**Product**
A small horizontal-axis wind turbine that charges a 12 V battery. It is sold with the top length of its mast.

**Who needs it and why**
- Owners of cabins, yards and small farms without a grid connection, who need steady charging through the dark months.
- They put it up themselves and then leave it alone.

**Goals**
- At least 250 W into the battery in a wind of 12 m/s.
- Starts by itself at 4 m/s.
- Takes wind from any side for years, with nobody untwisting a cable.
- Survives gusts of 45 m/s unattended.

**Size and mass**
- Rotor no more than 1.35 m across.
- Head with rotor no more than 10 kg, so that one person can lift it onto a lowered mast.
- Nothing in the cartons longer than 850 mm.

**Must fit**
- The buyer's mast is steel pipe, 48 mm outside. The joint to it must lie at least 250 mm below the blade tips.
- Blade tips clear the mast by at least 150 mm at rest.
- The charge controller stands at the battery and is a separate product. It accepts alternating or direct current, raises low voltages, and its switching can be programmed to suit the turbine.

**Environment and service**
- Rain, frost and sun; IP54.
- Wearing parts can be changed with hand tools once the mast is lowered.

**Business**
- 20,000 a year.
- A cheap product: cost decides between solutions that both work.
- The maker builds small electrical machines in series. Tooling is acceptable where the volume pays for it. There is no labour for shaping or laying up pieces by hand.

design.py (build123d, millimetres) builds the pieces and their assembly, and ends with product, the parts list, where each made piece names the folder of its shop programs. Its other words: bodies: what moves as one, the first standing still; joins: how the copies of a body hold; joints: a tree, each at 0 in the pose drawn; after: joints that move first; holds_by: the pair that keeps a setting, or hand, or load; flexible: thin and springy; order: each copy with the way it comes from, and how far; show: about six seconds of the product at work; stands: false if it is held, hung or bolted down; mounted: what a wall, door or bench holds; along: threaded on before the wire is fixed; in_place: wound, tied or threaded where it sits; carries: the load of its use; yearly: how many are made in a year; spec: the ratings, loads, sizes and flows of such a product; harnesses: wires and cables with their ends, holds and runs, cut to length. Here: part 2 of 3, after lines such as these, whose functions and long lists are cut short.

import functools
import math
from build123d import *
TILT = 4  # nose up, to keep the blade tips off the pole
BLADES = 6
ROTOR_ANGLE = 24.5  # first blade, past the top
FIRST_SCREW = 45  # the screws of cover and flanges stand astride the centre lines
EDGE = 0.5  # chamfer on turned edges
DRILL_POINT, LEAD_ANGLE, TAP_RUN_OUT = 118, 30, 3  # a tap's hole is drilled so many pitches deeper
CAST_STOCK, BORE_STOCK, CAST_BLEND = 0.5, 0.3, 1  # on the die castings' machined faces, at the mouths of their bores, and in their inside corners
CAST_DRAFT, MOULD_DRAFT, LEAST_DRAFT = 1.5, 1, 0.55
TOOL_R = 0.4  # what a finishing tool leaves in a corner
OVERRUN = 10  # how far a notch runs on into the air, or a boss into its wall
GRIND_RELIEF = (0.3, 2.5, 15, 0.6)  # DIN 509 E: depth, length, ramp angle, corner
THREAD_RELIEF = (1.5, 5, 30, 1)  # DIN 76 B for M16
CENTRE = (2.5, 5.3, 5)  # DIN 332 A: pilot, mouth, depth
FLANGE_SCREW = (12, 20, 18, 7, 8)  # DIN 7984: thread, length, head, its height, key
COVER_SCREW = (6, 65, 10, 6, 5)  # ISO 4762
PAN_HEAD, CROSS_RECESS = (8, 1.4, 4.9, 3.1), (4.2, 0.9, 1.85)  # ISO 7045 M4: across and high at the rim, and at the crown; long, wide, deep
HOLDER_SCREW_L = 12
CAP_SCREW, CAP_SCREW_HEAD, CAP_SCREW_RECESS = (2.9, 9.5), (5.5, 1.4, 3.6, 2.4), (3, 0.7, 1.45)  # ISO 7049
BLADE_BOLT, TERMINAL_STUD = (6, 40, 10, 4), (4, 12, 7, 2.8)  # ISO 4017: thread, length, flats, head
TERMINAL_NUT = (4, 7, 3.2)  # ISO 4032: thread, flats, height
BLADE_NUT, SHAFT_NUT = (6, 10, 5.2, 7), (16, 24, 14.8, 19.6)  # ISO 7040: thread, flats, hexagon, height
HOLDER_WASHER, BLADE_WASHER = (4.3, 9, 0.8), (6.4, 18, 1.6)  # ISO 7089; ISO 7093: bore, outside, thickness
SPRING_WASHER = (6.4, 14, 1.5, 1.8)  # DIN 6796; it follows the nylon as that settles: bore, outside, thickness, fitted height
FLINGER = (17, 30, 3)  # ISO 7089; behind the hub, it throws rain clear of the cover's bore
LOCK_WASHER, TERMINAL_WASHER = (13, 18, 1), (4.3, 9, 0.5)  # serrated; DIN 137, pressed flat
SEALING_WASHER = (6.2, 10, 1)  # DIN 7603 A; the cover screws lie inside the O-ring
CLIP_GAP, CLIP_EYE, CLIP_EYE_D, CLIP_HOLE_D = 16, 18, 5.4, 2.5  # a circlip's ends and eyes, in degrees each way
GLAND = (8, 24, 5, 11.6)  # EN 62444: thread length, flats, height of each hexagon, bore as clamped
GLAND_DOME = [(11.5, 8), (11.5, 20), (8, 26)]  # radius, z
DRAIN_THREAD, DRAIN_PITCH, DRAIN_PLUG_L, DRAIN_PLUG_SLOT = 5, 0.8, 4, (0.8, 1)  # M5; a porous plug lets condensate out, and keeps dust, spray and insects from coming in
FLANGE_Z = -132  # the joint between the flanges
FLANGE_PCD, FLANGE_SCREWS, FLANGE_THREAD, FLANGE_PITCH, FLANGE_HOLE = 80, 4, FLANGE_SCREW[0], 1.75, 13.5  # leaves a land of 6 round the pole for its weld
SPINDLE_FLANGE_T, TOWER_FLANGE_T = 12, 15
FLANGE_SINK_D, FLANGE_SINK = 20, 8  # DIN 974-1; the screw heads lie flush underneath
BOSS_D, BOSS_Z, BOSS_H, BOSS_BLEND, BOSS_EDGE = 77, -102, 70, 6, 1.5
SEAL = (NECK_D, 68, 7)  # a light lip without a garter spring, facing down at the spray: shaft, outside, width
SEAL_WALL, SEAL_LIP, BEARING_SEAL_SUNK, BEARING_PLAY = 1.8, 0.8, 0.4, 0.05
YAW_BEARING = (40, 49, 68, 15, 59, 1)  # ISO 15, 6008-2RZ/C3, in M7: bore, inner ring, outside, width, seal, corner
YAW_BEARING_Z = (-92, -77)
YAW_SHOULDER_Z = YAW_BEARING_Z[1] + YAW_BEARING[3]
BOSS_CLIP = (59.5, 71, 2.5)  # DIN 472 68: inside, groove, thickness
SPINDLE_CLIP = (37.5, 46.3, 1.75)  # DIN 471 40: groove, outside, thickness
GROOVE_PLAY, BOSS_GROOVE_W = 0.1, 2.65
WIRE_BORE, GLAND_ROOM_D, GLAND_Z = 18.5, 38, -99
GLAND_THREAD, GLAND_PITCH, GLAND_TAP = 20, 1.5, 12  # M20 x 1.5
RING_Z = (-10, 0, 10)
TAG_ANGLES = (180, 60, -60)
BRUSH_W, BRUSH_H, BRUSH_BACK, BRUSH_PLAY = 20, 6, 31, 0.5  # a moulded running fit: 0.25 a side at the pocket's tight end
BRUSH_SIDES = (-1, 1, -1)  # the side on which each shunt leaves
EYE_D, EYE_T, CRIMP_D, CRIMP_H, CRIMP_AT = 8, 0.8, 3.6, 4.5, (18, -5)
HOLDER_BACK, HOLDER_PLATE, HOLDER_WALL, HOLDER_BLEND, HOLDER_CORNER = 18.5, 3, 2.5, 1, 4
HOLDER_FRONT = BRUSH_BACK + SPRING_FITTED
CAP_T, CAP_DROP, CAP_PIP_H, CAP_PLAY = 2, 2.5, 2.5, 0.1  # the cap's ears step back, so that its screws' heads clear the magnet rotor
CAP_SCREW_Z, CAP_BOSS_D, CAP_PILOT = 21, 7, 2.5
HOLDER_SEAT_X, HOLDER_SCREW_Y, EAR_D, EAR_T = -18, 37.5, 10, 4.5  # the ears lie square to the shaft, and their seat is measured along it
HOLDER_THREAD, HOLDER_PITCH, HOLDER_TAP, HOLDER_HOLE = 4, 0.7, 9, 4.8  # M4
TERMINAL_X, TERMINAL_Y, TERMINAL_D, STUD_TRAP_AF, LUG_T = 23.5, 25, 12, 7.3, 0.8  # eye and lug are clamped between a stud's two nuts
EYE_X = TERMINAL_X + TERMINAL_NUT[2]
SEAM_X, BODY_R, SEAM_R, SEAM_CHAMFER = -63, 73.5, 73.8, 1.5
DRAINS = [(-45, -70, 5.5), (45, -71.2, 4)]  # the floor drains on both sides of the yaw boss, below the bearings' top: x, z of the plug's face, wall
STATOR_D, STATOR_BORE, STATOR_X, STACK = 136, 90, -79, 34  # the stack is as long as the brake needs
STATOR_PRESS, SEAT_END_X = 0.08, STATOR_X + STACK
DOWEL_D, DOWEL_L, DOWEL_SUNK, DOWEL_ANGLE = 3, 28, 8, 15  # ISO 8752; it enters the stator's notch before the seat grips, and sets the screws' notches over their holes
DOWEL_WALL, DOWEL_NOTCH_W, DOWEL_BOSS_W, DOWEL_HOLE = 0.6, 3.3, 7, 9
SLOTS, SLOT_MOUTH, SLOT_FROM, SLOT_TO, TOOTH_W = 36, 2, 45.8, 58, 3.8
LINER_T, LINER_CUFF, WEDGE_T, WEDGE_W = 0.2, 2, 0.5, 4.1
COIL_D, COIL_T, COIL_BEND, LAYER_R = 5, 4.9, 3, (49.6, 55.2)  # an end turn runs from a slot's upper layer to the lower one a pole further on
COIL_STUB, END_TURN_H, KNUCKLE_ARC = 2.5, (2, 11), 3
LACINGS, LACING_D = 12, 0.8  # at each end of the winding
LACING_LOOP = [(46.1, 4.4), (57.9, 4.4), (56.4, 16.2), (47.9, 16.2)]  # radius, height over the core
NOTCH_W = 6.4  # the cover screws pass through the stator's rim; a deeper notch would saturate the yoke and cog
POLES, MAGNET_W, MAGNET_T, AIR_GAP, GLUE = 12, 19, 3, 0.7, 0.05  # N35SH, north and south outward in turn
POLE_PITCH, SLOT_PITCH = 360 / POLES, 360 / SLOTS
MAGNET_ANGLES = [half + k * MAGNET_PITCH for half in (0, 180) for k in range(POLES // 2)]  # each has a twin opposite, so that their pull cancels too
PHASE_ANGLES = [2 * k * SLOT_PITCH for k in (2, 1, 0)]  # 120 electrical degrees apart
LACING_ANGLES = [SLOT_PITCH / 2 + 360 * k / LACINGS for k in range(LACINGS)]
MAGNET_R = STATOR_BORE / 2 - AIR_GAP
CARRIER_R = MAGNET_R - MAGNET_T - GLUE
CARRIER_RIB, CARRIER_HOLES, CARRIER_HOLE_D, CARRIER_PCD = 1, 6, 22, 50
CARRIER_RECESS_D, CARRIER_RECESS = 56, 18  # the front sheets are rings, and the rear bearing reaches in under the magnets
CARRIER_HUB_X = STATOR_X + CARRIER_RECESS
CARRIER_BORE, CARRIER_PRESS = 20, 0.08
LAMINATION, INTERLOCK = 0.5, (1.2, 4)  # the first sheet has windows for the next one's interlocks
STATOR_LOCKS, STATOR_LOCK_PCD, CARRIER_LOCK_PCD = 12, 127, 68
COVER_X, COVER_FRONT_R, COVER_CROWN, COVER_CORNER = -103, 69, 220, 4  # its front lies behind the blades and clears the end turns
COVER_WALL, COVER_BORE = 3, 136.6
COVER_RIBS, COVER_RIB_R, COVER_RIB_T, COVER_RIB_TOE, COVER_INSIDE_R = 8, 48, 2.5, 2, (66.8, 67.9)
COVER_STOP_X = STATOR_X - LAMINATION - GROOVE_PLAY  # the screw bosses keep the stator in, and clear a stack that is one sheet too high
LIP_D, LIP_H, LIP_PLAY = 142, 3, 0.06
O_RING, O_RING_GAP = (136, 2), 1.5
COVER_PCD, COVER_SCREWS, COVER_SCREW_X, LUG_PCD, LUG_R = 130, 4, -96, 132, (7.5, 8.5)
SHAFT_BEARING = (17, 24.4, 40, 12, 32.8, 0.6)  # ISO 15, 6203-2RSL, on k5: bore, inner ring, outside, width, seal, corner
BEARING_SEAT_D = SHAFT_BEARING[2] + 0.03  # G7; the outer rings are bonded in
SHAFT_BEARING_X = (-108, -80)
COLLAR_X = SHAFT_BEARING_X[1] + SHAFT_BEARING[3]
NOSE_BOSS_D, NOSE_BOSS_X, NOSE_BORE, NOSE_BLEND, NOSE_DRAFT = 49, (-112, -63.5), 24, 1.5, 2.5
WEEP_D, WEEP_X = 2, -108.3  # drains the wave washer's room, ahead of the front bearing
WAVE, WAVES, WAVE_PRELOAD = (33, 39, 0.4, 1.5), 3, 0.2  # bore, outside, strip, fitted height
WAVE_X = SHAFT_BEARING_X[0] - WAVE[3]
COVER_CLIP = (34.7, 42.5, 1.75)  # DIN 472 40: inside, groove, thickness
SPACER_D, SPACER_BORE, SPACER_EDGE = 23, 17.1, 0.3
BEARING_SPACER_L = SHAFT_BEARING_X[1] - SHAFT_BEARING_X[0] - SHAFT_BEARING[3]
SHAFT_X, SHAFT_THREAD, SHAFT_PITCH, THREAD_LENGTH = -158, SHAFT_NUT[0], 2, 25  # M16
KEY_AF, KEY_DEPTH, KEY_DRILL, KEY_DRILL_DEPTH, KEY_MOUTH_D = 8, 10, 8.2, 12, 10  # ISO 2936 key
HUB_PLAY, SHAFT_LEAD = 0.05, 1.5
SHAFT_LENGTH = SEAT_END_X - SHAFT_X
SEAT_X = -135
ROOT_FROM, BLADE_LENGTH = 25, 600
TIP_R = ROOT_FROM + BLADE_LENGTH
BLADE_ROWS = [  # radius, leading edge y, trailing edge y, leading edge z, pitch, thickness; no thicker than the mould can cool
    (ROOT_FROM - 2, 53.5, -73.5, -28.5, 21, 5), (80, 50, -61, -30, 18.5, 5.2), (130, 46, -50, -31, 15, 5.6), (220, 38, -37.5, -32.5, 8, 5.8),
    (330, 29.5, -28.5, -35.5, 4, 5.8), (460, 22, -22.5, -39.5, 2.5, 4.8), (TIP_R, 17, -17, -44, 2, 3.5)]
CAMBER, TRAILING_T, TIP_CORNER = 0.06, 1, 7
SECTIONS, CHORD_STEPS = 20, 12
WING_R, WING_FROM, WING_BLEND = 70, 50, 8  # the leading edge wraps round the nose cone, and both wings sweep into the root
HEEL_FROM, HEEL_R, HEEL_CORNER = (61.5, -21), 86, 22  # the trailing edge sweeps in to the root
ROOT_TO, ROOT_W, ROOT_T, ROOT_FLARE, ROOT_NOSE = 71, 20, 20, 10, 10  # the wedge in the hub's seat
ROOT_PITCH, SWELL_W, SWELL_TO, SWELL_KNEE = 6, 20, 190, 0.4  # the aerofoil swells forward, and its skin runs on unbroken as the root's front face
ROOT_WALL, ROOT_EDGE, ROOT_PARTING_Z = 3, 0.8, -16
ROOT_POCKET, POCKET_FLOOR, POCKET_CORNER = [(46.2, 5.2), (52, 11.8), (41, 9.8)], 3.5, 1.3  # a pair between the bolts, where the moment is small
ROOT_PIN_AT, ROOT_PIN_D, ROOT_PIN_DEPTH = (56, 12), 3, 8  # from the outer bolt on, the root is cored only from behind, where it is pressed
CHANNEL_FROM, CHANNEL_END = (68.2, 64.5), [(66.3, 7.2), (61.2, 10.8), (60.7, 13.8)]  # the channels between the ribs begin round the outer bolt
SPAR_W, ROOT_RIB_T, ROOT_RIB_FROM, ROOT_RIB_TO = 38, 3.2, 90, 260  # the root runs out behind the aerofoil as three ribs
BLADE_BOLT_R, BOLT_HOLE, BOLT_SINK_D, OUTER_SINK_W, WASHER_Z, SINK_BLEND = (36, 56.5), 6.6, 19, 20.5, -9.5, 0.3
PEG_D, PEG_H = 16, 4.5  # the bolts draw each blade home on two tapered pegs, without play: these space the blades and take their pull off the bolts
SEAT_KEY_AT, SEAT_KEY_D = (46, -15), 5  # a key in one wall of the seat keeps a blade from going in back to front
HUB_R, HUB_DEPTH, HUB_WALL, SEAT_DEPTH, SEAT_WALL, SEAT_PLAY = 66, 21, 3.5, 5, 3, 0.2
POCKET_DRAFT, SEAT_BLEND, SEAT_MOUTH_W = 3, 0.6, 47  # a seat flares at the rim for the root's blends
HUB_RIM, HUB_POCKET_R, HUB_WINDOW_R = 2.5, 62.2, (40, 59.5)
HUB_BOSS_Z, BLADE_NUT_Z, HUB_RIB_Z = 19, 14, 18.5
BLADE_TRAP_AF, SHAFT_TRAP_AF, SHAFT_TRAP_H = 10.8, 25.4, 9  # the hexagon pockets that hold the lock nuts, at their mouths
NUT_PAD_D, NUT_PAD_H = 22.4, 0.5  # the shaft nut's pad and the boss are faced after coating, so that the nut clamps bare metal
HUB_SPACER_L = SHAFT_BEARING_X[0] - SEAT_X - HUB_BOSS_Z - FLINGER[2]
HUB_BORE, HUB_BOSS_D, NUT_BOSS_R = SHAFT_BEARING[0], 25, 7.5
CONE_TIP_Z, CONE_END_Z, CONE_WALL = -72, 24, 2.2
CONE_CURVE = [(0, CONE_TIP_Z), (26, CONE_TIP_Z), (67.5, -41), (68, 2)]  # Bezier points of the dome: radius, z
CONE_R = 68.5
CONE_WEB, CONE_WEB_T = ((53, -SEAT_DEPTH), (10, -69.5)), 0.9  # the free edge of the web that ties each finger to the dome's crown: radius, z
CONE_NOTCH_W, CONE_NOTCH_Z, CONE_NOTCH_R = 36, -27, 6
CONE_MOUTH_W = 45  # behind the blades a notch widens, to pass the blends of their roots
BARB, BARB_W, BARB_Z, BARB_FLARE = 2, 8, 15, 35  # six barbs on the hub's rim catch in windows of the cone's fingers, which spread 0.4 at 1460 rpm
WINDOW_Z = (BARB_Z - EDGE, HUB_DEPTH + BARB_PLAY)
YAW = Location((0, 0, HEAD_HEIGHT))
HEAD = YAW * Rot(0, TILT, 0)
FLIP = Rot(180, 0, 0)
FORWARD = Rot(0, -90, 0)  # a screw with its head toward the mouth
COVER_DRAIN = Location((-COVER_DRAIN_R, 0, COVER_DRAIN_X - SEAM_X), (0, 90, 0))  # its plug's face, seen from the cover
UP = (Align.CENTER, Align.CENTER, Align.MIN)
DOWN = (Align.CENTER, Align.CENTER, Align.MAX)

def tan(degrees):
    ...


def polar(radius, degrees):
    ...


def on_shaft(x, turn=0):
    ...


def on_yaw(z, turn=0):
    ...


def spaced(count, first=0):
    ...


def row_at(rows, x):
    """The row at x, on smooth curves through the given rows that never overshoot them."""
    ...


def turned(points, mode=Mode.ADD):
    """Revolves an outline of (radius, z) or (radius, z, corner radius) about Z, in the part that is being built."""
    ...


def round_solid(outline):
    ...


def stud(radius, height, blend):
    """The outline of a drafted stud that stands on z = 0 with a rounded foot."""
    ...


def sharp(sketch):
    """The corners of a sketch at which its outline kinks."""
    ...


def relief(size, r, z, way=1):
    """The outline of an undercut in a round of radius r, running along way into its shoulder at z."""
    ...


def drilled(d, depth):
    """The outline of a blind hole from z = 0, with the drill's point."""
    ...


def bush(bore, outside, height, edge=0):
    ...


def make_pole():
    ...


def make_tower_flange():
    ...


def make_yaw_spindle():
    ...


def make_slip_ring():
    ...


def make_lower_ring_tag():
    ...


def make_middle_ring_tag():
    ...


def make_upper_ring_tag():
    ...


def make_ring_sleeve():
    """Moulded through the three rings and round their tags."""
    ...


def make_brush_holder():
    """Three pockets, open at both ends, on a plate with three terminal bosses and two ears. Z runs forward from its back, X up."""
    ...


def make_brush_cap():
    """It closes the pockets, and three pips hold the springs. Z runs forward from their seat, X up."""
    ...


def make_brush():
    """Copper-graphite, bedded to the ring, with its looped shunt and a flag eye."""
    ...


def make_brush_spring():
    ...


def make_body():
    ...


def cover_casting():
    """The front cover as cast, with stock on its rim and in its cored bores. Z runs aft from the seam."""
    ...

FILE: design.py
def make_front_cover():
    casting, stop, (boss_front, boss_back) = cover_casting(), COVER_STOP_X - SEAM_X, (x - SEAM_X for x in NOSE_BOSS_X)
    lip, bore, spring, clear = (LIP_D - LIP_PLAY) / 2, BEARING_SEAT_D / 2, WAVE_X - SEAM_X, LIP_H + 1
    weep = round_solid(drilled(WEEP_D, NOSE_BOSS_D / 2 - bore))
    with BuildPart() as part:
        add(casting)
        turned([(COVER_RIB_R, stop), (COVER_BORE / 2, stop, TOOL_R), (COVER_BORE / 2, LIP_H), (lip - EDGE, LIP_H), (lip, LIP_H - EDGE), (lip, 0, TOOL_R),
                (SEAM_R - SEAM_CHAMFER, 0), (SEAM_R, -SEAM_CHAMFER), (BODY_R + 2, -SEAM_CHAMFER), (BODY_R + 2, clear), (COVER_RIB_R, clear)], Mode.SUBTRACT)
        turned([(0, boss_front), (NOSE_BORE / 2, boss_front), (NOSE_BORE / 2, spring), (bore, spring, TOOL_R), (bore, boss_back - 2 * EDGE),
                (bore + EDGE, boss_back), (0, boss_back)], Mode.SUBTRACT)
        with Locations((0, 0, COLLAR_X - SEAM_X)):  # DIN 472 groove
            Cylinder(COVER_CLIP[1] / 2, COVER_CLIP[2] + GROOVE_PLAY, align=UP, mode=Mode.SUBTRACT)
        with PolarLocations(COVER_PCD / 2, COVER_SCREWS, FIRST_SCREW):
            Hole(BOLT_HOLE / 2, SEAM_X - COVER_X)
        with Locations(Location((-NOSE_BOSS_D / 2, 0, WEEP_X - SEAM_X), (0, 90, 0))):
            add(weep, mode=Mode.SUBTRACT)
        with Locations(COVER_DRAIN):
            Hole(DRAIN_THREAD / 2, OVERRUN)
    return part.part


def slot_bottom(inset=0):
    """Centre and radius of a slot's round bottom."""
    centre = (SLOT_TO + TOOTH_W / 2) / (1 + math.sin(math.radians(180 / SLOTS)))
    return centre, SLOT_TO - centre - inset


def slot(inset, start):
    """A stator slot along X between parallel teeth, drawn in by inset."""
    half, (centre, radius) = math.radians(180 / SLOTS), slot_bottom(inset)
    near = start * math.tan(half) - (TOOTH_W / 2 + inset) / math.cos(half)
    x, y = centre - radius * math.sin(half), radius * math.cos(half)
    with BuildSketch() as sketch:
        with BuildLine():
            Polyline((x, y), (start, near), (start, -near), (x, -y))
            ThreePointArc((x, -y), (centre + radius, 0), (x, y))
        make_face()
    return sketch.sketch


def stator_stack(outside):
    shape = slot(0, SLOT_FROM)
    with BuildPart() as part:
        with BuildSketch():
            Circle(outside / 2)
            Circle(STATOR_BORE / 2, mode=Mode.SUBTRACT)
            with PolarLocations(0, SLOTS):
                add(shape, mode=Mode.SUBTRACT)
            with PolarLocations(STATOR_BORE / 2, SLOTS):
                Rectangle(OVERRUN, SLOT_MOUTH, mode=Mode.SUBTRACT)
            with PolarLocations((COVER_PCD + OVERRUN) / 2, COVER_SCREWS, FIRST_SCREW):
                SlotCenterToCenter(OVERRUN, NOTCH_W, mode=Mode.SUBTRACT)
            with PolarLocations((COVER_PCD + OVERRUN) / 2, 1, DOWEL_ANGLE):
                SlotCenterToCenter(OVERRUN, DOWEL_NOTCH_W, mode=Mode.SUBTRACT)
        extrude(amount=STACK)
        with PolarLocations(STATOR_LOCK_PCD / 2, STATOR_LOCKS):
            Box(*INTERLOCK, LAMINATION, align=UP, mode=Mode.SUBTRACT)
    return part.part


def make_stator_core():
    return stator_stack(STATOR_D + STATOR_PRESS)


def make_slot_liner():
    """A strip of film, formed to the slot's bottom; its legs end behind the wedge."""
    outer, inner = slot(0, SLOT_FROM + WEDGE_T), slot(LINER_T, SLOT_FROM)
    with BuildPart() as part:
        with BuildSketch(Plane.XY.offset(-LINER_CUFF)):
            add(outer)
            add(inner, mode=Mode.SUBTRACT)
        extrude(amount=STACK + 2 * LINER_CUFF)
    return part.part


def make_slot_wedge():
    with BuildPart() as part:
        with Locations((SLOT_FROM + WEDGE_T / 2, 0, STACK / 2)):
            Box(WEDGE_T, WEDGE_W, STACK + 2 * LINER_CUFF)
    return part.part


def end_turn():
    """The centre line of a coil's end, from z = 0."""
    (inner, outer), (neck, top) = LAYER_R, END_TURN_H
    corners = [(inner, 0, 0), (inner, 0, neck), (inner, (POLE_PITCH - KNUCKLE_ARC) / 2, top),
               (outer, (POLE_PITCH + KNUCKLE_ARC) / 2, top), (outer, POLE_PITCH, neck), (outer, POLE_PITCH, 0)]
    with BuildLine() as line:
        FilletPolyline(*[(*polar(r, angle), z) for r, angle, z in corners], radius=COIL_BEND)
    return line.wire()


def make_winding():
    """One phase of the two-layer lap winding: twelve coils, which fill every third slot."""
    side, path = slot(LINER_T, SLOT_FROM + WEDGE_T), end_turn()
    with BuildPart() as end:
        with BuildSketch(), Locations((LAYER_R[0], 0)):
            Ellipse(COIL_D / 2, COIL_T / 2)
        sweep(path=path)
    with BuildPart() as part:
        with BuildSketch(Plane.XY.offset(-COIL_STUB)), PolarLocations(0, POLES):
            add(side)
        extrude(amount=STACK + 2 * COIL_STUB)
        add([Location((0, 0, z), (0, 0, angle)) * shape for angle in spaced(POLES)
             for z, shape in ((STACK + COIL_STUB, end.part), (-COIL_STUB, end.part.mirror(Plane.XY)))])
    return part.part


def make_magnet_carrier():
    gap = (MAGNET_ANGLES[-1] + 360) / 2
    with BuildPart() as part:
        with BuildSketch():
            Circle(CARRIER_R + CARRIER_RIB)
            with Locations(*[Rot(0, 0, angle) * Pos(CARRIER_R, 0) for angle in MAGNET_ANGLES]):
                Rectangle(2 * MAGNET_T, MAGNET_W + 4 * GLUE, mode=Mode.SUBTRACT)
            Circle(CARRIER_R)
            Circle(CARRIER_BORE / 2, mode=Mode.SUBTRACT)
            with PolarLocations(CARRIER_PCD / 2, CARRIER_HOLES, gap):
                Circle(CARRIER_HOLE_D / 2, mode=Mode.SUBTRACT)
        extrude(amount=STACK)
        Cylinder(CARRIER_RECESS_D / 2, CARRIER_RECESS, align=UP, mode=Mode.SUBTRACT)
        with PolarLocations(CARRIER_LOCK_PCD / 2, CARRIER_HOLES, gap + 180 / CARRIER_HOLES):
            Box(*INTERLOCK, LAMINATION, align=UP, mode=Mode.SUBTRACT)
    return part.part


def make_magnet():
    with BuildPart() as part:
        with BuildSketch():
            Circle(MAGNET_R)
            Circle(MAGNET_R - MAGNET_T, mode=Mode.SUBTRACT)
            Rectangle(MAGNET_W, 2 * MAGNET_R, align=(Align.CENTER, Align.MIN), mode=Mode.INTERSECT)
        extrude(amount=STACK)
    return part.part


def make_shaft():
    """Z runs aft from the threaded nose."""
    thread, journal, seat, pilot = SHAFT_THREAD / 2, SHAFT_BEARING[0] / 2, (CARRIER_BORE + CARRIER_PRESS) / 2, (HUB_BORE - HUB_PLAY) / 2
    shoulder, bearing = THREAD_LENGTH + THREAD_RELIEF[1], SHAFT_BEARING_X[0] - SHAFT_X - 1
    collar, carrier, lead = COLLAR_X - SHAFT_X, CARRIER_HUB_X - SHAFT_X, 0.7 * SHAFT_PITCH
    with BuildPart() as centre:
        turned(drilled(CENTRE[0], CENTRE[2]))
        turned([(0, 0), (CENTRE[1] / 2, 0), (0, CENTRE[1] / 2 / tan(LEAD_ANGLE))])
    with BuildPart() as part:
        turned([(0, 0), (thread - lead, 0), (thread, lead), *relief(THREAD_RELIEF, thread, shoulder), (thread, shoulder), (pilot, shoulder + EDGE),
                (pilot, bearing - EDGE), (journal, bearing), *relief(GRIND_RELIEF, journal, collar), (SPACER_D / 2, collar), (SPACER_D / 2, carrier),
                *relief(GRIND_RELIEF, seat, carrier, -1)[::-1], (seat, SHAFT_LENGTH - SHAFT_LEAD), (seat - EDGE, SHAFT_LENGTH), (0, SHAFT_LENGTH)])
        turned(drilled(KEY_DRILL, KEY_DRILL_DEPTH), Mode.SUBTRACT)
        turned([(0, 0), (KEY_MOUTH_D / 2, 0), (0, KEY_MOUTH_D / 2 / tan(LEAD_ANGLE))], Mode.SUBTRACT)
        with BuildSketch():
            RegularPolygon(KEY_AF / 2, 6, major_radius=False)
        extrude(amount=KEY_DEPTH, mode=Mode.SUBTRACT)
        with Locations(Pos(0, 0, SHAFT_LENGTH) * FLIP):
            add(centre.part, mode=Mode.SUBTRACT)
    return part.part


def make_bearing_spacer():
    return bush(SPACER_BORE, SPACER_D, BEARING_SPACER_L, SPACER_EDGE)


def make_hub_spacer():
    return bush(SPACER_BORE, SPACER_D, HUB_SPACER_L, SPACER_EDGE)


# ---- Wind rotor

def ease(share):
    """Falls smoothly from 1 to 0 as share goes from 0 to 1."""
    return (1 + math.cos(math.pi * min(max(share, 0), 1))) / 2


def blade_rows():
    """The sections of the blade, closer together toward the root."""
    first = BLADE_ROWS[0][0]
    return [row_at(BLADE_ROWS, first + (TIP_R - first) * (k / SECTIONS + 2 * (k / SECTIONS) ** 2) / 3) for k in range(SECTIONS + 1)]


def aerofoil(row):
    """Upwind and downwind points of a cambered four-digit section, from the leading edge aft."""
    radius, lead, trail, lead_z, pitch, thick = row
    swell, sides = ease((radius - ROOT_TO) / (SWELL_TO - ROOT_TO)), ([], [])
    for k in range(CHORD_STEPS + 1):
        s = 1 - math.cos(k * math.pi / 2 / CHORD_STEPS)
        half = 5 * (thick - 0.3 * TRAILING_T) * (0.2969 * s ** 0.5 - 0.126 * s - 0.3516 * s ** 2 + 0.2843 * s ** 3 - 0.1036 * s ** 4) + s * TRAILING_T / 2
        y, chord = lead + s * (trail - lead), lead - trail
        plain = lead_z + s * chord * (tan(pitch) + 4 * CAMBER * (1 - s))
        edge, edge_z = (lead, lead_z) if y > 0 else (-trail, lead_z + chord * tan(pitch))
        out = max((abs(y) - SWELL_W / 2) / (edge - SWELL_W / 2), 0)
        wing = (math.hypot(out, SWELL_KNEE) - SWELL_KNEE) / (math.hypot(1, SWELL_KNEE) - SWELL_KNEE)
        at_root = (1 - wing) * (half - ROOT_T - y * tan(ROOT_PITCH)) + wing * edge_z
        for points, way in zip(sides, (-1, 1)):
            points.append(Vector(radius, y, plain + swell * (at_root - plain) + way * half))
    return sides


def root_plan(grow=0, to=ROOT_TO):
    """The wedge of a blade's root, or of its seat."""
    near, start = ROOT_W / 2 + grow, ROOT_FROM - grow
    far = near + (to - start) * tan(ROOT_FLARE)
    with BuildSketch() as sketch:
        Polygon((start, -near), (to, -far), (to, far), (start, near), align=None)
        fillet(sketch.vertices().group_by(Axis.X)[0], ROOT_NOSE + grow)
    return sketch.sketch


def wing_gap(grow=0):
    """What a blade leaves free for hub and nose cone: the root's wedge sweeps into both wings without a corner."""
    wedge = root_plan(grow, 2 * WING_R)
    with BuildSketch() as sketch:
        Circle(WING_R - grow)
        add(wedge, mode=Mode.SUBTRACT)
        fillet(sharp(sketch), WING_BLEND - grow)
        split(bisect_by=Plane.YZ)
    return sketch.sketch


def root_flank():
    """The steel that shapes the root's flank, drafted behind the parting."""
    back = ROOT_T / 2
    gap = wing_gap(-back * tan(MOULD_DRAFT))
    with BuildPart() as part:
        with BuildSketch(Pos(0, 0, back) * FLIP):
            add(gap)
        extrude(amount=back - ROOT_PARTING_Z, taper=MOULD_DRAFT)
        extrude(part.faces().sort_by(Axis.Z)[0], amount=ROOT_T)
    return part.part


def root_hollows():
    """From the front: a recess for each bolt's washer, and two cored pockets between them."""
    mouth = -ROOT_T - ROOT_WALL
    lean = (WASHER_Z - mouth) * tan(MOULD_DRAFT)
    with BuildSketch() as outline:
        Polygon(*ROOT_POCKET, align=None)
        fillet(outline.vertices(), POCKET_CORNER)
    core = pocket(outline.sketch, mouth, -POCKET_FLOOR - mouth, ROOT_EDGE, LEAST_DRAFT)
    sinks = Circle(BOLT_SINK_D / 2 + lean), SlotOverall(OUTER_SINK_W + 2 * lean, BOLT_SINK_D + 2 * lean, rotation=90)
    recesses = [Pos(radius, 0) * pocket(sink, mouth, WASHER_Z - mouth, SINK_BLEND, MOULD_DRAFT) for radius, sink in zip(BLADE_BOLT_R, sinks)]
    with BuildPart() as part:
        add(core)
        mirror(about=Plane.XZ)
        add(recesses)
    return part.part


def root_scoops():
    """From behind: sockets for the hub's pegs, a cored hole on each side of the outer one, and a notch for the key."""
    pin = Pos(ROOT_PIN_AT) * pocket(Circle(ROOT_PIN_D / 2), 0, -ROOT_PIN_DEPTH, CAST_BLEND, MOULD_DRAFT)
    notch = pocket(Circle(SEAT_KEY_D / 2 + SEAT_BLEND), 0, -SEAT_DEPTH - EDGE, SEAT_BLEND)
    with BuildPart() as part:
        add(pin)
        mirror(about=Plane.XZ)
        with Locations(*[(radius, 0) for radius in BLADE_BOLT_R]):
            Cone(PEG_D / 2 - PEG_H * tan(POCKET_DRAFT), PEG_D / 2, PEG_H, align=DOWN)
            Cone(PEG_D / 2 - EDGE, PEG_D / 2 + EDGE, 2 * EDGE, align=DOWN)
        with Locations(SEAT_KEY_AT):
            add(notch)
    return part.part


def upwind_side(rows, half_width, front):
    """All that lies upwind of the blade's mean surface."""
    sections = []
    for row in rows:
        line = [(a + b) / 2 for a, b in zip(*aerofoil(row))]
        lead, trail = line[0] + Vector(0, EDGE, 0), line[-1] + (line[-1] - line[-2]).normalized() * EDGE
        line = [lead, *line[2:-1], trail]
        rim = [trail, *[Vector(lead.X, y, z) for y, z in ((-half_width, trail.Z), (-half_width, front), (half_width, front), (half_width, lead.Z))], lead]
        mean = Edge.make_spline(line, parameters=[(lead.Y - p.Y) / (lead.Y - trail.Y) for p in line])
        sections.append(Wire([mean, *[Edge.make_line(a, b) for a, b in zip(rim, rim[1:])]]))
    return Solid.make_loft(sections)


def mean_z(row, y):
    """The height of a section's mean line at y."""
    line = [(a + b) / 2 for a, b in zip(*aerofoil(row))]
    return row_at([(p.Y, p.Z) for p in line[::-1]], y)[1]


def blade_spar():
    """The block from which the root is shaped, and the three ribs that carry it on behind the aerofoil."""
    half, last, start = SPAR_W / 2 + 1, row_at(BLADE_ROWS, ROOT_RIB_TO), ROOT_FROM - 1
    ahead, near, far = upwind_side(blade_rows(), 2 * WING_R, -4 * ROOT_T), ROOT_RIB_T / 2, SPAR_W / 2 - ROOT_RIB_T
    ramp = [(ROOT_RIB_FROM, EDGE, EDGE), (ROOT_RIB_TO + 1, mean_z(last, -half), mean_z(last, half))]
    behind = Solid.make_loft([Wire.make_polygon([(x, -half, a), (x, half, b), (x, half, ROOT_T), (x, -half, ROOT_T)]) for x, a, b in ramp], ruled=True)
    with BuildPart() as part:
        with BuildSketch(), Locations((start, 0)):
            Rectangle(ROOT_RIB_TO - start, SPAR_W, align=(Align.MIN, Align.CENTER))
        extrude(amount=-2 * ROOT_T, taper=-MOULD_DRAFT)
        with BuildSketch(FLIP) as channels:
            Polygon((CHANNEL_FROM[0], near), (ROOT_RIB_TO + OVERRUN, near), (ROOT_RIB_TO + OVERRUN, far), (CHANNEL_FROM[1], far), *CHANNEL_END[::-1], align=None)
            fillet(channels.vertices(), POCKET_CORNER)
            mirror(about=Plane.XZ)
        extrude(amount=2 * ROOT_T, taper=LEAST_DRAFT, mode=Mode.SUBTRACT)
        for cutter in (ahead, behind):
            add(cutter, mode=Mode.SUBTRACT)
    return part.part


def blade_plan():
    """The blade as the wind sees it: its heel is swept in, and its tip is rounded."""
    _, lead, trail, *_ = BLADE_ROWS[-1]
    shoulder, heel = TIP_R - 2 * TIP_CORNER, [(r, row_at(BLADE_ROWS, r)[2] + trim) for r, trim in ((HEEL_R, 0.4), (HEEL_R + 2 * HEEL_CORNER, -1.5))]
    with BuildSketch() as sketch:
        Polygon((0, HEEL_FROM[1]), HEEL_FROM, *heel, (shoulder, trail - 1), (TIP_R - 0.1, trail - 0.2), (TIP_R - 0.1, lead + 0.2),
                (shoulder, lead + 1), (WING_FROM, 2 * WING_R), (WING_FROM, SPAR_W), (0, SPAR_W), align=None)
        fillet(sketch.vertices().group_by(Axis.X)[-1], TIP_CORNER)
        fillet(sketch.vertices().sort_by(Axis.Y)[0], HEEL_CORNER)
    return sketch.sketch


def blade_moulding():
    """The blade as moulded: the floors under its washers are whole, so that no knit line runs from bolt to bolt."""
    sections = []
    for row in blade_rows():
        upwind, downwind = aerofoil(row)
        skin = Edge.make_spline(upwind[:0:-1] + downwind, parameters=list(range(2 * CHORD_STEPS + 1)))
        sections.append(Wire([skin, Edge.make_line(downwind[-1], upwind[-1])]))
    plan, spar, flank, hollows, scoops = blade_plan(), blade_spar(), root_flank(), root_hollows(), root_scoops()
    with BuildPart() as part:
        add(Solid.make_loft(sections))
        extrude(plan, amount=WING_R, both=True, mode=Mode.INTERSECT)
        add(spar)
        add(flank, mode=Mode.SUBTRACT)
        seat = part.faces().filter_by(Plane.XY).sort_by(SortBy.AREA)[-1]
        fillet([edge for edge in seat.edges() if flank.distance_to(edge @ 0.5) < EDGE], ROOT_EDGE)
        add(hollows, mode=Mode.SUBTRACT)
        add(scoops, mode=Mode.SUBTRACT)
    return part.part


def make_blade():
    moulding = blade_moulding()
    with BuildPart() as part:
        add(moulding)
        with Locations(*[(radius, 0) for radius in BLADE_BOLT_R]):
            Hole(BOLT_HOLE / 2, ROOT_T)
    return part.part


def pocket(outline, z, depth, blend, draft=POCKET_DRAFT):
    """The steel that cores a pocket from its mouth at z: drafted, and rounded at the floor."""
    with BuildPart() as part:
        with BuildSketch(Plane.XY.offset(z)):
            add(outline)
        extrude(amount=depth, taper=draft)
        fillet(part.faces().group_by(Axis.Z)[-1 if depth > 0 else 0].edges(), blend)
    return part.part


def hexagon(flats, corner):
    with BuildSketch() as sketch:
        RegularPolygon(flats / 2, 6, major_radius=False, rotation=30)
        fillet(sketch.vertices(), corner)
    return sketch.sketch


def blade_seat():
    """The steel that forms a blade's seat in the hub, round its two pegs and its key."""
    lean = SEAT_DEPTH * tan(POCKET_DRAFT)
    wedge, peg = root_plan(SEAT_PLAY + lean), round_solid(stud(PEG_D / 2, -PEG_H, SEAT_BLEND))
    apex = ROOT_TO - SEAT_MOUTH_W / 2 / tan(LEAD_ANGLE)
    with BuildSketch() as mouth:
        add(wedge)
        Polygon((apex, 0), (ROOT_TO, -SEAT_MOUTH_W / 2), (ROOT_TO, SEAT_MOUTH_W / 2), align=None)
        with Locations(SEAT_KEY_AT):
            Circle(SEAT_KEY_D / 2 - lean, mode=Mode.SUBTRACT)
        fillet(sharp(mouth), CAST_BLEND)
    hollow = pocket(mouth.sketch, -SEAT_DEPTH, SEAT_DEPTH, SEAT_BLEND)
    with BuildPart() as part:
        add(hollow)
        with Locations(*[(radius, 0) for radius in BLADE_BOLT_R]):
            add(peg, mode=Mode.SUBTRACT)
    return part.part

def hub_casting():
    """A ribbed drum: seats, pegs and the shaft nut's collar on its face, the blade nuts' bosses behind. Its holes are left out."""
    seat_wall, seat_foot = (root_plan(grow, HUB_R + SEAT_DEPTH) for grow in (SEAT_WALL, SEAT_WALL + 2 * CAST_BLEND))
    bolts, seat, collar = [(radius, 0) for radius in BLADE_BOLT_R], blade_seat(), SHAFT_TRAP_AF / 2 + HUB_WALL + CAST_BLEND
    with BuildSketch() as bays:
        Circle(HUB_POCKET_R)
        Circle(HUB_BOSS_D / 2, mode=Mode.SUBTRACT)
        with PolarLocations(0, BLADES):
            Rectangle(HUB_R, SEAT_WALL, align=(Align.MIN, Align.CENTER), mode=Mode.SUBTRACT)
            with Locations(bolts[0]):
                Circle(NUT_BOSS_R, mode=Mode.SUBTRACT)
            with Locations((BLADE_BOLT_R[1] + NUT_BOSS_R, 0)):  # the outer bosses run into the rim
                SlotCenterToCenter(2 * NUT_BOSS_R, 2 * NUT_BOSS_R, mode=Mode.SUBTRACT)
        fillet(sharp(bays), 2 * CAST_BLEND)
    with BuildSketch() as dish:
        Circle(HUB_POCKET_R)
        with PolarLocations(0, BLADES):
            add(seat_wall, mode=Mode.SUBTRACT)
        fillet(sharp(dish), 3 * CAST_BLEND)
    with BuildSketch() as windows:
        Circle(HUB_WINDOW_R[1])
        Circle(HUB_WINDOW_R[0], mode=Mode.SUBTRACT)
        with PolarLocations(0, BLADES):
            add(seat_foot, mode=Mode.SUBTRACT)
        fillet(sharp(windows), 2 * CAST_BLEND)
    bay, face = pocket(bays.faces()[0], HUB_RIB_Z, HUB_WALL - HUB_RIB_Z, CAST_BLEND, 2), pocket(dish.sketch, -SEAT_DEPTH, SEAT_DEPTH, CAST_BLEND)
    blade_trap = pocket(hexagon(BLADE_TRAP_AF, CAST_BLEND), HUB_RIB_Z, BLADE_NUT_Z - HUB_RIB_Z, SEAT_BLEND)  # ISO 7040 M6
    shaft_trap = pocket(hexagon(SHAFT_TRAP_AF, 2 * SEAT_BLEND), -SHAFT_TRAP_H, SHAFT_TRAP_H + NUT_PAD_H, SEAT_BLEND)  # ISO 7040 M16
    with BuildPart() as barb:
        for z, reach in ((BARB_Z, HUB_R - EDGE), (HUB_DEPTH, CONE_R - CONE_WALL + BARB)):
            with BuildSketch(Plane.XY.offset(z)), Locations((HUB_R - 1, 0)):
                Rectangle(reach - HUB_R + 1, BARB_W - 2 * (HUB_DEPTH - z) * tan(POCKET_DRAFT), align=(Align.MIN, Align.CENTER))
        loft()
    rim = HUB_R - HUB_RIM
    with BuildPart() as part:
        turned([(0, -SEAT_DEPTH), (HUB_R - (HUB_DEPTH + SEAT_DEPTH) * tan(CAST_DRAFT), -SEAT_DEPTH, CAST_BLEND), (HUB_R, HUB_DEPTH), (rim, HUB_DEPTH),
                (rim - (HUB_DEPTH - HUB_RIB_Z) * tan(POCKET_DRAFT), HUB_RIB_Z, CAST_BLEND), (0, HUB_RIB_Z)])
        add(face, mode=Mode.SUBTRACT)
        turned(stud(collar, -SHAFT_TRAP_H, CAST_BLEND))
        add(shaft_trap, mode=Mode.SUBTRACT)
        with Locations((0, 0, NUT_PAD_H)):
            Cone(NUT_PAD_D / 2, NUT_PAD_D / 2 + BORE_STOCK, NUT_PAD_H + CAST_STOCK, align=DOWN)
        with Locations((0, 0, HUB_RIB_Z)):
            add(round_solid(stud(SPACER_D / 2, HUB_BOSS_Z + CAST_STOCK - HUB_RIB_Z, SEAT_BLEND)))
        extrude(windows.sketch, amount=HUB_WALL + EDGE, taper=POCKET_DRAFT, mode=Mode.SUBTRACT)
        with PolarLocations(0, BLADES):
            add(seat, mode=Mode.SUBTRACT)
            add([bay, *[Pos(*bolt) * blade_trap for bolt in bolts]], mode=Mode.SUBTRACT)
        with PolarLocations(0, BLADES, 180 / BLADES):
            add(barb.part)
    return part.part


def make_hub():
    casting = hub_casting()
    with BuildPart() as part:
        add(casting)
        with PolarLocations(0, BLADES), Locations(*[(radius, 0) for radius in BLADE_BOLT_R]):
            Hole(BOLT_HOLE / 2, HUB_DEPTH)
        Cylinder(NUT_PAD_D / 2 + BORE_STOCK, CAST_STOCK, align=DOWN, mode=Mode.SUBTRACT)
        with Locations((0, 0, HUB_BOSS_Z)):
            Cylinder(HUB_BOSS_D / 2, 2 * CAST_STOCK, align=UP, mode=Mode.SUBTRACT)
            CounterSinkHole(HUB_BORE / 2, HUB_BORE / 2 + EDGE, HUB_DEPTH, counter_sink_angle=90)
    return part.part


def cone_shell():
    outer = Edge.make_bezier(*CONE_CURVE)
    inner = [outer @ (k / 8) + (outer % (k / 8)).rotate(Axis.Z, 90) * CONE_WALL for k in range(9)]
    with BuildPart() as part:
        with BuildSketch(Plane.XZ):
            with BuildLine():
                add(outer)
                Polyline(outer @ 1, (CONE_R, CONE_END_Z), (CONE_R - CONE_WALL, CONE_END_Z), inner[-1])
                Spline(*inner, tangents=(outer % 0, outer % 1))
                Line(inner[0], outer @ 0)
            make_face()
        revolve(axis=Axis.Z)
    return part.part


def cone_windows():
    near, depth = BARB_W / 2 + SEAT_PLAY, 2 * CONE_WALL
    far = near + depth * tan(BARB_FLARE)
    with BuildPart() as part:
        with BuildSketch(Plane.XY.offset(WINDOW_Z[1])), PolarLocations(CONE_R - CONE_WALL - EDGE, BLADES, 180 / BLADES):
            Polygon((0, -near), (depth, -far), (depth, far), (0, near), align=None)
        extrude(amount=WINDOW_Z[0] - WINDOW_Z[1])
    return part.part


def cone_web():
    """A drafted web from its free edge out into the dome's wall; it ends on the hub's face."""
    foot, crown = (Vector(r, 0, z) for r, z in CONE_WEB)
    inset = 1 - CONE_WALL / 2 / CONE_R
    with BuildPart() as part:
        with BuildSketch(Plane((foot + crown) / 2, x_dir=foot - crown, z_dir=(crown - foot).cross(Vector(0, 1, 0)))):
            Rectangle(2 * CONE_R, CONE_WEB_T)
        extrude(amount=CONE_R / 2, taper=-MOULD_DRAFT)
        with BuildSketch(Plane.XZ):
            with BuildLine():
                middle = Bezier(*[(r * inset, z * inset) for r, z in CONE_CURVE])
                Polyline(middle @ 1, (0, 0), middle @ 0)
            make_face()
        extrude(amount=CONE_WALL, both=True, mode=Mode.INTERSECT)
        split(bisect_by=Plane.XY.offset(foot.Z), keep=Keep.BOTTOM)
    return part.part


def make_nose_cone():
    """Six fingers reach between the blades and clip over the hub's barbs; six webs bear on its face and keep the fingers from spreading."""
    shell, windows, web = cone_shell(), cone_windows(), cone_web()
    end = CONE_END_Z + 1
    side = [(CONE_NOTCH_W / 2, CONE_NOTCH_Z), (CONE_MOUTH_W / 2, 0), (CONE_MOUTH_W / 2 + end * tan(CAST_DRAFT), end)]
    with BuildPart() as part:
        add(shell)
        with PolarLocations(0, BLADES, 180 / BLADES):
            add(web)
        add(windows, mode=Mode.SUBTRACT)
        with BuildSketch(*[Plane.YZ.rotated((0, 0, angle)).offset(CONE_R / 2) for angle in spaced(BLADES)]) as notch:
            Polygon(*side, *[(-y, z) for y, z in side[::-1]], align=None)
            fillet(notch.vertices().group_by(Axis.Y)[0], CONE_NOTCH_R)
        extrude(amount=CONE_R, mode=Mode.SUBTRACT)
    return part.part


# ---- Bought parts

def make_bearing_inner(size):
    bore, ring, _, width, _, corner = size
    with BuildPart() as part:
        turned([(bore / 2, 0, corner), (ring / 2, 0), (ring / 2, width), (bore / 2, width, corner)])
    return part.part


def make_bearing_outer(size):
    """The outer ring with its two seals, which lie a little under its faces."""
    _, ring, outside, width, seal, corner = size
    lip, near, far = ring / 2 + BEARING_PLAY, BEARING_SEAL_SUNK, width - BEARING_SEAL_SUNK
    with BuildPart() as part:
        turned([(lip, near), (seal / 2, near), (seal / 2, 0), (outside / 2, 0, corner), (outside / 2, width, corner), (seal / 2, width),
                (seal / 2, far), (lip, far)])
    return part.part


def make_circlip(inside, outside, thick, in_bore):
    with BuildPart() as part:
        with BuildSketch():
            Circle(outside / 2)
            Circle(inside / 2, mode=Mode.SUBTRACT)
            eyes = [polar(inside / 2 + EDGE / 2 if in_bore else outside / 2 - EDGE, side * CLIP_EYE) for side in (-1, 1)]
            Polygon((0, 0), polar(outside, -CLIP_GAP), polar(outside, CLIP_GAP), align=None, mode=Mode.SUBTRACT)
            with Locations(*eyes):
                Circle(CLIP_EYE_D / 2)
                Circle(CLIP_HOLE_D / 2, mode=Mode.SUBTRACT)
        extrude(amount=thick)
    return part.part


def make_wave_washer():
    bore, outside, strip, height = WAVE
    rims = [Edge.make_spline([Vector(*polar(d / 2, a), (height + WAVE_PRELOAD - strip) * (1 + polar(1, WAVES * a)[0]) / 2) for a in spaced(24)],
                             periodic=True, parameters=list(range(25))) for d in (bore, outside)]
    with BuildPart() as part:
        add(Solid.extrude(Face.make_surface_from_curves(*rims), (0, 0, strip)))
    return part.part


def make_yaw_seal():
    shaft, case, width = SEAL[0] / 2, SEAL[1] / 2, SEAL[2]
    heel, end = shaft + SEAL_LIP, width - SEAL_LIP
    with BuildPart() as part:
        turned([(heel, 0), (case, 0), (case, width), (case - SEAL_WALL, width), (case - SEAL_WALL, SEAL_WALL), (heel + SEAL_WALL, SEAL_WALL), (heel + SEAL_WALL, end),
                (heel, end), (shaft, end - SEAL_LIP), (shaft, end - 2 * SEAL_LIP)])
    return part.part


def make_lacing():
    """A knotted turn of cord, drawn tight round the end turns, over a tooth; z = 0 is the core's face."""
    with BuildSketch(Plane.XZ) as loop:
        Polygon(*LACING_LOOP, align=None)
        fillet(loop.vertices(), COIL_D / 2 + LACING_D)
    path = loop.sketch.wire()
    with BuildPart() as part:
        with BuildSketch(Plane(path @ 0, z_dir=path % 0)):
            Circle(LACING_D / 2)
        sweep(path=path)
    return part.part


def make_o_ring():
    with BuildPart() as part:
        Torus((O_RING[0] + O_RING[1]) / 2, O_RING[1] / 2)
    return part.part


def make_drain_plug():
    width, depth = DRAIN_PLUG_SLOT
    with BuildPart() as part:
        Cylinder(DRAIN_THREAD / 2, DRAIN_PLUG_L, align=UP)
        chamfer(part.edges().filter_by(GeomType.CIRCLE), EDGE)
        Box(DRAIN_THREAD, width, depth, align=UP, mode=Mode.SUBTRACT)
    return part.part


def make_gland():
    length, flats, height, bore = GLAND
    nut, top = GLAND_DOME[0][1], GLAND_DOME[-1][1]
    with BuildPart() as part:
        turned([(0, -length), (GLAND_THREAD / 2, -length), (GLAND_THREAD / 2, nut), *GLAND_DOME, (0, top)])
        with BuildSketch(Plane.XY, Plane.XY.offset(nut)):
            RegularPolygon(flats / 2, 6, major_radius=False)
        extrude(amount=height)
        Hole(bore / 2)
    return part.part


def shank(d, length):
    """The outline of a screw from its chamfered tip up to its head."""
    return [(0, -length), (0.4 * d, -length), (d / 2, 0.1 * d - length), (d / 2, 0)]


def make_socket_screw(d, length, head_d, head_h, key):
    with BuildPart() as part:
        turned([*shank(d, length), (head_d / 2, 0), (head_d / 2, head_h - EDGE), (head_d / 2 - EDGE, head_h), (0, head_h)])
        with BuildSketch(Plane.XY.offset(head_h)):
            RegularPolygon(key / 2, 6, major_radius=False)
        extrude(amount=-0.55 * head_h, mode=Mode.SUBTRACT)
    return part.part


def make_pan_screw(d, length, head, recess):
    (rim_d, rim_h, crown_d, head_h), (long, wide, deep) = head, recess
    with BuildPart() as part:
        turned([*shank(d, length), (rim_d / 2, 0), (rim_d / 2, rim_h), (crown_d / 2, head_h), (0, head_h)])
        with BuildSketch(Plane.XY.offset(head_h)):
            Rectangle(long, wide)
            Rectangle(wide, long)
        extrude(amount=-deep, mode=Mode.SUBTRACT)
    return part.part


def make_dowel():
    with BuildPart() as part:
        Cylinder(DOWEL_D / 2, DOWEL_L, align=UP)
        chamfer(part.edges().filter_by(GeomType.CIRCLE), DOWEL_WALL / 2)
        Hole(DOWEL_D / 2 - DOWEL_WALL)
        Box(DOWEL_D, DOWEL_WALL / 2, DOWEL_L, align=(Align.MIN, Align.CENTER, Align.MIN), mode=Mode.SUBTRACT)
    return part.part


def make_spring_washer():
    bore, outside, thick, height = SPRING_WASHER
    return round_solid([(outside / 2, 0), (outside / 2, thick), (bore / 2, height), (bore / 2, height - thick)])


def hexagon_head(flats, height):
    """A hexagon with its corners chamfered at 30 degrees."""
    face, corner = 0.47 * flats, 0.6 * flats
    drop = (corner - face) * tan(LEAD_ANGLE)
    with BuildPart() as part:
        with BuildSketch():
            RegularPolygon(flats / 2, 6, major_radius=False)
        extrude(amount=height)
        turned([(0, 0), (face, 0), (corner, drop), (corner, height - drop), (face, height), (0, height)], Mode.INTERSECT)
    return part.part


def make_hexagon_bolt(d, length, flats, height):
    head = hexagon_head(flats, height)
    with BuildPart() as part:
        add(head)
        turned([*shank(d, length), (0, 0)])
    return part.part


def make_nut(d, flats, height):
    body = hexagon_head(flats, height)
    with BuildPart() as part:
        add(body)
        Hole(d / 2)
    return part.part


def make_lock_nut(d, flats, body_h, height):
    body = hexagon_head(flats, body_h)
    with BuildPart() as part:
        add(body)
        turned([(0, body_h), (0.47 * flats, body_h), (0.4 * flats, height), (0, height)])
        Hole(d / 2)
    return part.part


if __name__ == "__main__":
    blade, magnet, liner, wedge, winding, lacing = make_blade(), make_magnet(), make_slot_liner(), make_slot_wedge(), make_winding(), make_lacing()
    brush, spring, cap_screw = make_brush(), make_brush_spring(), make_pan_screw(*CAP_SCREW, CAP_SCREW_HEAD, CAP_SCREW_RECESS)
    bolt, washer, spring_washer, nut = make_hexagon_bolt(*BLADE_BOLT), bush(*BLADE_WASHER), make_spring_washer(), make_lock_nut(*BLADE_NUT)
    cover_screw, sealing_washer, drain_plug = make_socket_screw(*COVER_SCREW), bush(*SEALING_WASHER), make_drain_plug()
    flange_screw, lock_washer = make_socket_screw(*FLANGE_SCREW), bush(*LOCK_WASHER)
    holder_screw, holder_washer = make_pan_screw(HOLDER_THREAD, HOLDER_SCREW_L, PAN_HEAD, CROSS_RECESS), bush(*HOLDER_WASHER)
    terminal_stud, terminal_nut, terminal_washer = make_hexagon_bolt(*TERMINAL_STUD), make_nut(*TERMINAL_NUT), bush(*TERMINAL_WASHER)
    yaw_inner, yaw_outer = make_bearing_inner(YAW_BEARING), make_bearing_outer(YAW_BEARING)
    shaft_inner, shaft_outer = make_bearing_inner(SHAFT_BEARING), make_bearing_outer(SHAFT_BEARING)
    seats = [on_shaft(SEAT_X, angle) for angle in spaced(BLADES, ROTOR_ANGLE)]
    bolts = [seat * Location((radius, 0, 0), (0, 0, 30)) for seat in seats for radius in BLADE_BOLT_R]
    sinks = [on_yaw(FLANGE_Z - TOWER_FLANGE_T + FLANGE_SINK, angle) * Pos(FLANGE_PCD / 2, 0) * FLIP for angle in spaced(FLANGE_SCREWS, FIRST_SCREW)]
    lugs = [on_shaft(COVER_SCREW_X, angle) * Pos(COVER_PCD / 2, 0) * FLIP for angle in spaced(COVER_SCREWS, FIRST_SCREW)]
    ears = [HEAD * Pos(HOLDER_SEAT_X - EAR_T, side * HOLDER_SCREW_Y) * FORWARD for side in (-1, 1)]
    terminals = [on_yaw(z) * Pos(0, side * TERMINAL_Y) * FORWARD * Rot(0, 0, 30) for z, side in zip(RING_Z, BRUSH_SIDES)]
    assembly = Compound(children=[
        Location((0, 0, 0)) * make_pole(),  # Pole-1
        on_yaw(FLANGE_Z - TOWER_FLANGE_T) * make_tower_flange(),  # Tower flange-1
        *[place * lock_washer for place in sinks],  # Lock washer
        *[place * Pos(0, 0, LOCK_WASHER[2]) * flange_screw for place in sinks],  # Flange screw
        YAW * make_yaw_spindle(),  # Yaw spindle-1
        on_yaw(GLAND_Z) * FLIP * make_gland(),  # Cable gland-1
        *[on_yaw(z) * yaw_inner for z in YAW_BEARING_Z],  # Yaw bearing inner
        *[on_yaw(z) * yaw_outer for z in YAW_BEARING_Z],  # Yaw bearing outer
        on_yaw(YAW_SHOULDER_Z, 180) * make_circlip(*SPINDLE_CLIP, False),  # Spindle circlip-1
        on_yaw(YAW_BEARING_Z[0] - BOSS_CLIP[2]) * make_circlip(*BOSS_CLIP, True),  # Boss circlip-1
        on_yaw(BOSS_Z + SEAL[2]) * FLIP * make_yaw_seal(),  # Yaw seal-1
        YAW * make_ring_sleeve(),  # Ring sleeve-1
        *[on_yaw(z) * make_slip_ring() for z in RING_Z],  # Slip ring
        on_yaw(0, TAG_ANGLES[0]) * make_lower_ring_tag(),  # Lower ring tag-1
        on_yaw(0, TAG_ANGLES[1]) * make_middle_ring_tag(),  # Middle ring tag-1
        on_yaw(0, TAG_ANGLES[2]) * make_upper_ring_tag(),  # Upper ring tag-1
        HEAD * make_body(),  # Body-1
        *[YAW * Pos(x, 0, z) * drain_plug for x, z, _ in DRAINS],  # Drain plug
        YAW * Pos(-HOLDER_BACK, 0) * FORWARD * make_brush_holder(),  # Brush holder-1
        YAW * Pos(-HOLDER_FRONT, 0) * FORWARD * make_brush_cap(),  # Brush cap-1
        *[on_yaw(side * CAP_SCREW_Z) * Pos(CAP_DROP - CAP_T - HOLDER_FRONT, 0) * FORWARD * cap_screw for side in (-1, 1)],  # Cap screw
        *[place * holder_washer for place in ears],  # Holder washer
        *[place * Pos(0, 0, HOLDER_WASHER[2]) * holder_screw for place in ears],  # Holder screw
        *[on_yaw(z, 180) * Rot(90 + 90 * side, 0, 0) * brush for z, side in zip(RING_Z, BRUSH_SIDES)],  # Brush
        *[on_yaw(z) * Pos(-BRUSH_BACK, 0) * FORWARD * spring for z in RING_Z],  # Brush spring
        *[place * Pos(0, 0, HOLDER_BACK + TERMINAL_STUD[3]) * FLIP * terminal_stud for place in terminals],  # Terminal stud
        *[place * Pos(0, 0, TERMINAL_X) * terminal_nut for place in terminals],  # Terminal nut
        *[place * Pos(0, 0, EYE_X + EYE_T + LUG_T) * terminal_washer for place in terminals],  # Terminal washer
        *[place * Pos(0, 0, EYE_X + EYE_T + LUG_T + TERMINAL_WASHER[2]) * terminal_nut for place in terminals],  # Terminal nut
        on_shaft(SEAT_END_X + DOWEL_SUNK - DOWEL_L, DOWEL_ANGLE) * Pos(COVER_PCD / 2, 0) * make_dowel(),  # Stator dowel-1
        on_shaft(STATOR_X) * make_stator_core(),  # Stator core-1
        *[on_shaft(STATOR_X, angle) * liner for angle in spaced(SLOTS)],  # Slot liner
        *[on_shaft(STATOR_X, angle) * wedge for angle in spaced(SLOTS)],  # Slot wedge
        *[on_shaft(STATOR_X, angle) * winding for angle in PHASE_ANGLES],  # Winding
        *[on_shaft(STATOR_X, angle) * FLIP * lacing for angle in LACING_ANGLES],  # Lacing
        *[on_shaft(SEAT_END_X, angle) * lacing for angle in LACING_ANGLES],  # Lacing
        on_shaft(SEAM_X + LIP_H + O_RING_GAP / 2) * make_o_ring(),  # Cover O-ring-1
        on_shaft(SEAM_X) * make_front_cover(),  # Front cover-1
        on_shaft(SEAM_X) * COVER_DRAIN * drain_plug,  # Drain plug-3
        *[place * sealing_washer for place in lugs],  # Sealing washer
        *[place * Pos(0, 0, SEALING_WASHER[2]) * cover_screw for place in lugs],  # Cover screw
        on_shaft(WAVE_X) * make_wave_washer(),  # Wave washer-1
        *[on_shaft(x) * shaft_inner for x in SHAFT_BEARING_X],  # Shaft bearing inner
        *[on_shaft(x) * shaft_outer for x in SHAFT_BEARING_X],  # Shaft bearing outer
        on_shaft(COLLAR_X) * make_circlip(*COVER_CLIP, True),  # Cover circlip-1
        on_shaft(SHAFT_BEARING_X[0] + SHAFT_BEARING[3]) * make_bearing_spacer(),  # Bearing spacer-1
        on_shaft(SHAFT_X, ROTOR_ANGLE) * make_shaft(),  # Shaft-1
        on_shaft(STATOR_X) * make_magnet_carrier(),  # Magnet carrier-1
        *[on_shaft(STATOR_X, angle - 90) * magnet for angle in MAGNET_ANGLES],  # Magnet
        on_shaft(SHAFT_BEARING_X[0] - HUB_SPACER_L) * make_hub_spacer(),  # Hub spacer-1
        on_shaft(SEAT_X + HUB_BOSS_Z) * bush(*FLINGER),  # Flinger washer-1
        seats[0] * make_hub(),  # Hub-1
        seats[0] * Rot(0, 0, 30) * FLIP * make_lock_nut(*SHAFT_NUT),  # Shaft nut-1
        *[seat * blade for seat in seats],  # Blade
        *[place * Pos(0, 0, WASHER_Z) * FLIP * washer for place in bolts],  # Blade washer
        *[place * Pos(0, 0, WASHER_Z - BLADE_WASHER[2]) * FLIP * spring_washer for place in bolts],  # Blade spring washer
        *[place * Pos(0, 0, WASHER_Z - BLADE_WASHER[2] - SPRING_WASHER[3]) * FLIP * bolt for place in bolts],  # Blade bolt
        *[place * Pos(0, 0, BLADE_NUT_Z) * nut for place in bolts],  # Blade nut
        seats[0] * make_nose_cone(),  # Nose cone-1
    ])


def copies(name, count):
    return [f"{name}-{k + 1}" for k in range(count)]


def point(place, x=0, y=0, z=0):
    return list((place * Pos(x, y, z)).position)


def heading(place, x=0, y=0, z=0):
    return list((place * Pos(x, y, z)).position - place.position)


def aft(length=1):
    """A move along the shaft."""
    x, z = polar(length, -TILT)
    return [x, 0, z]


def made(folder, material, finish, **more):
    return {"folder": folder, "material": material, "finish": finish, **more}


def thread(d, pitch, place, length, male=False):
    return {"male": male, "d": d, "pitch": pitch, "from": point(place), "to": point(place, z=length)}


def put(names, way, travel):
    return {"put": [names] if isinstance(names, str) else names, "from": way, "travel": travel}


PAINT, PLASTIC = "#e0e0de paint", "#d3d9d6 plastic"
ABOVE, BELOW, AHEAD, BEHIND, UPWIND, DOWNWIND = [0, 0, 1], [0, 0, -1], [-1, 0, 0], [1, 0, 0], aft(-1), aft()
RATED_RPM, RATED_TORQUE = 750, 5.3
BRAKE_TORQUE = 18.5  # N m, the most that the shorted phases give
STORM_THRUST, THRUST_R = 460, 280  # N on the braked rotor at 50 m/s, and where it acts on a blade
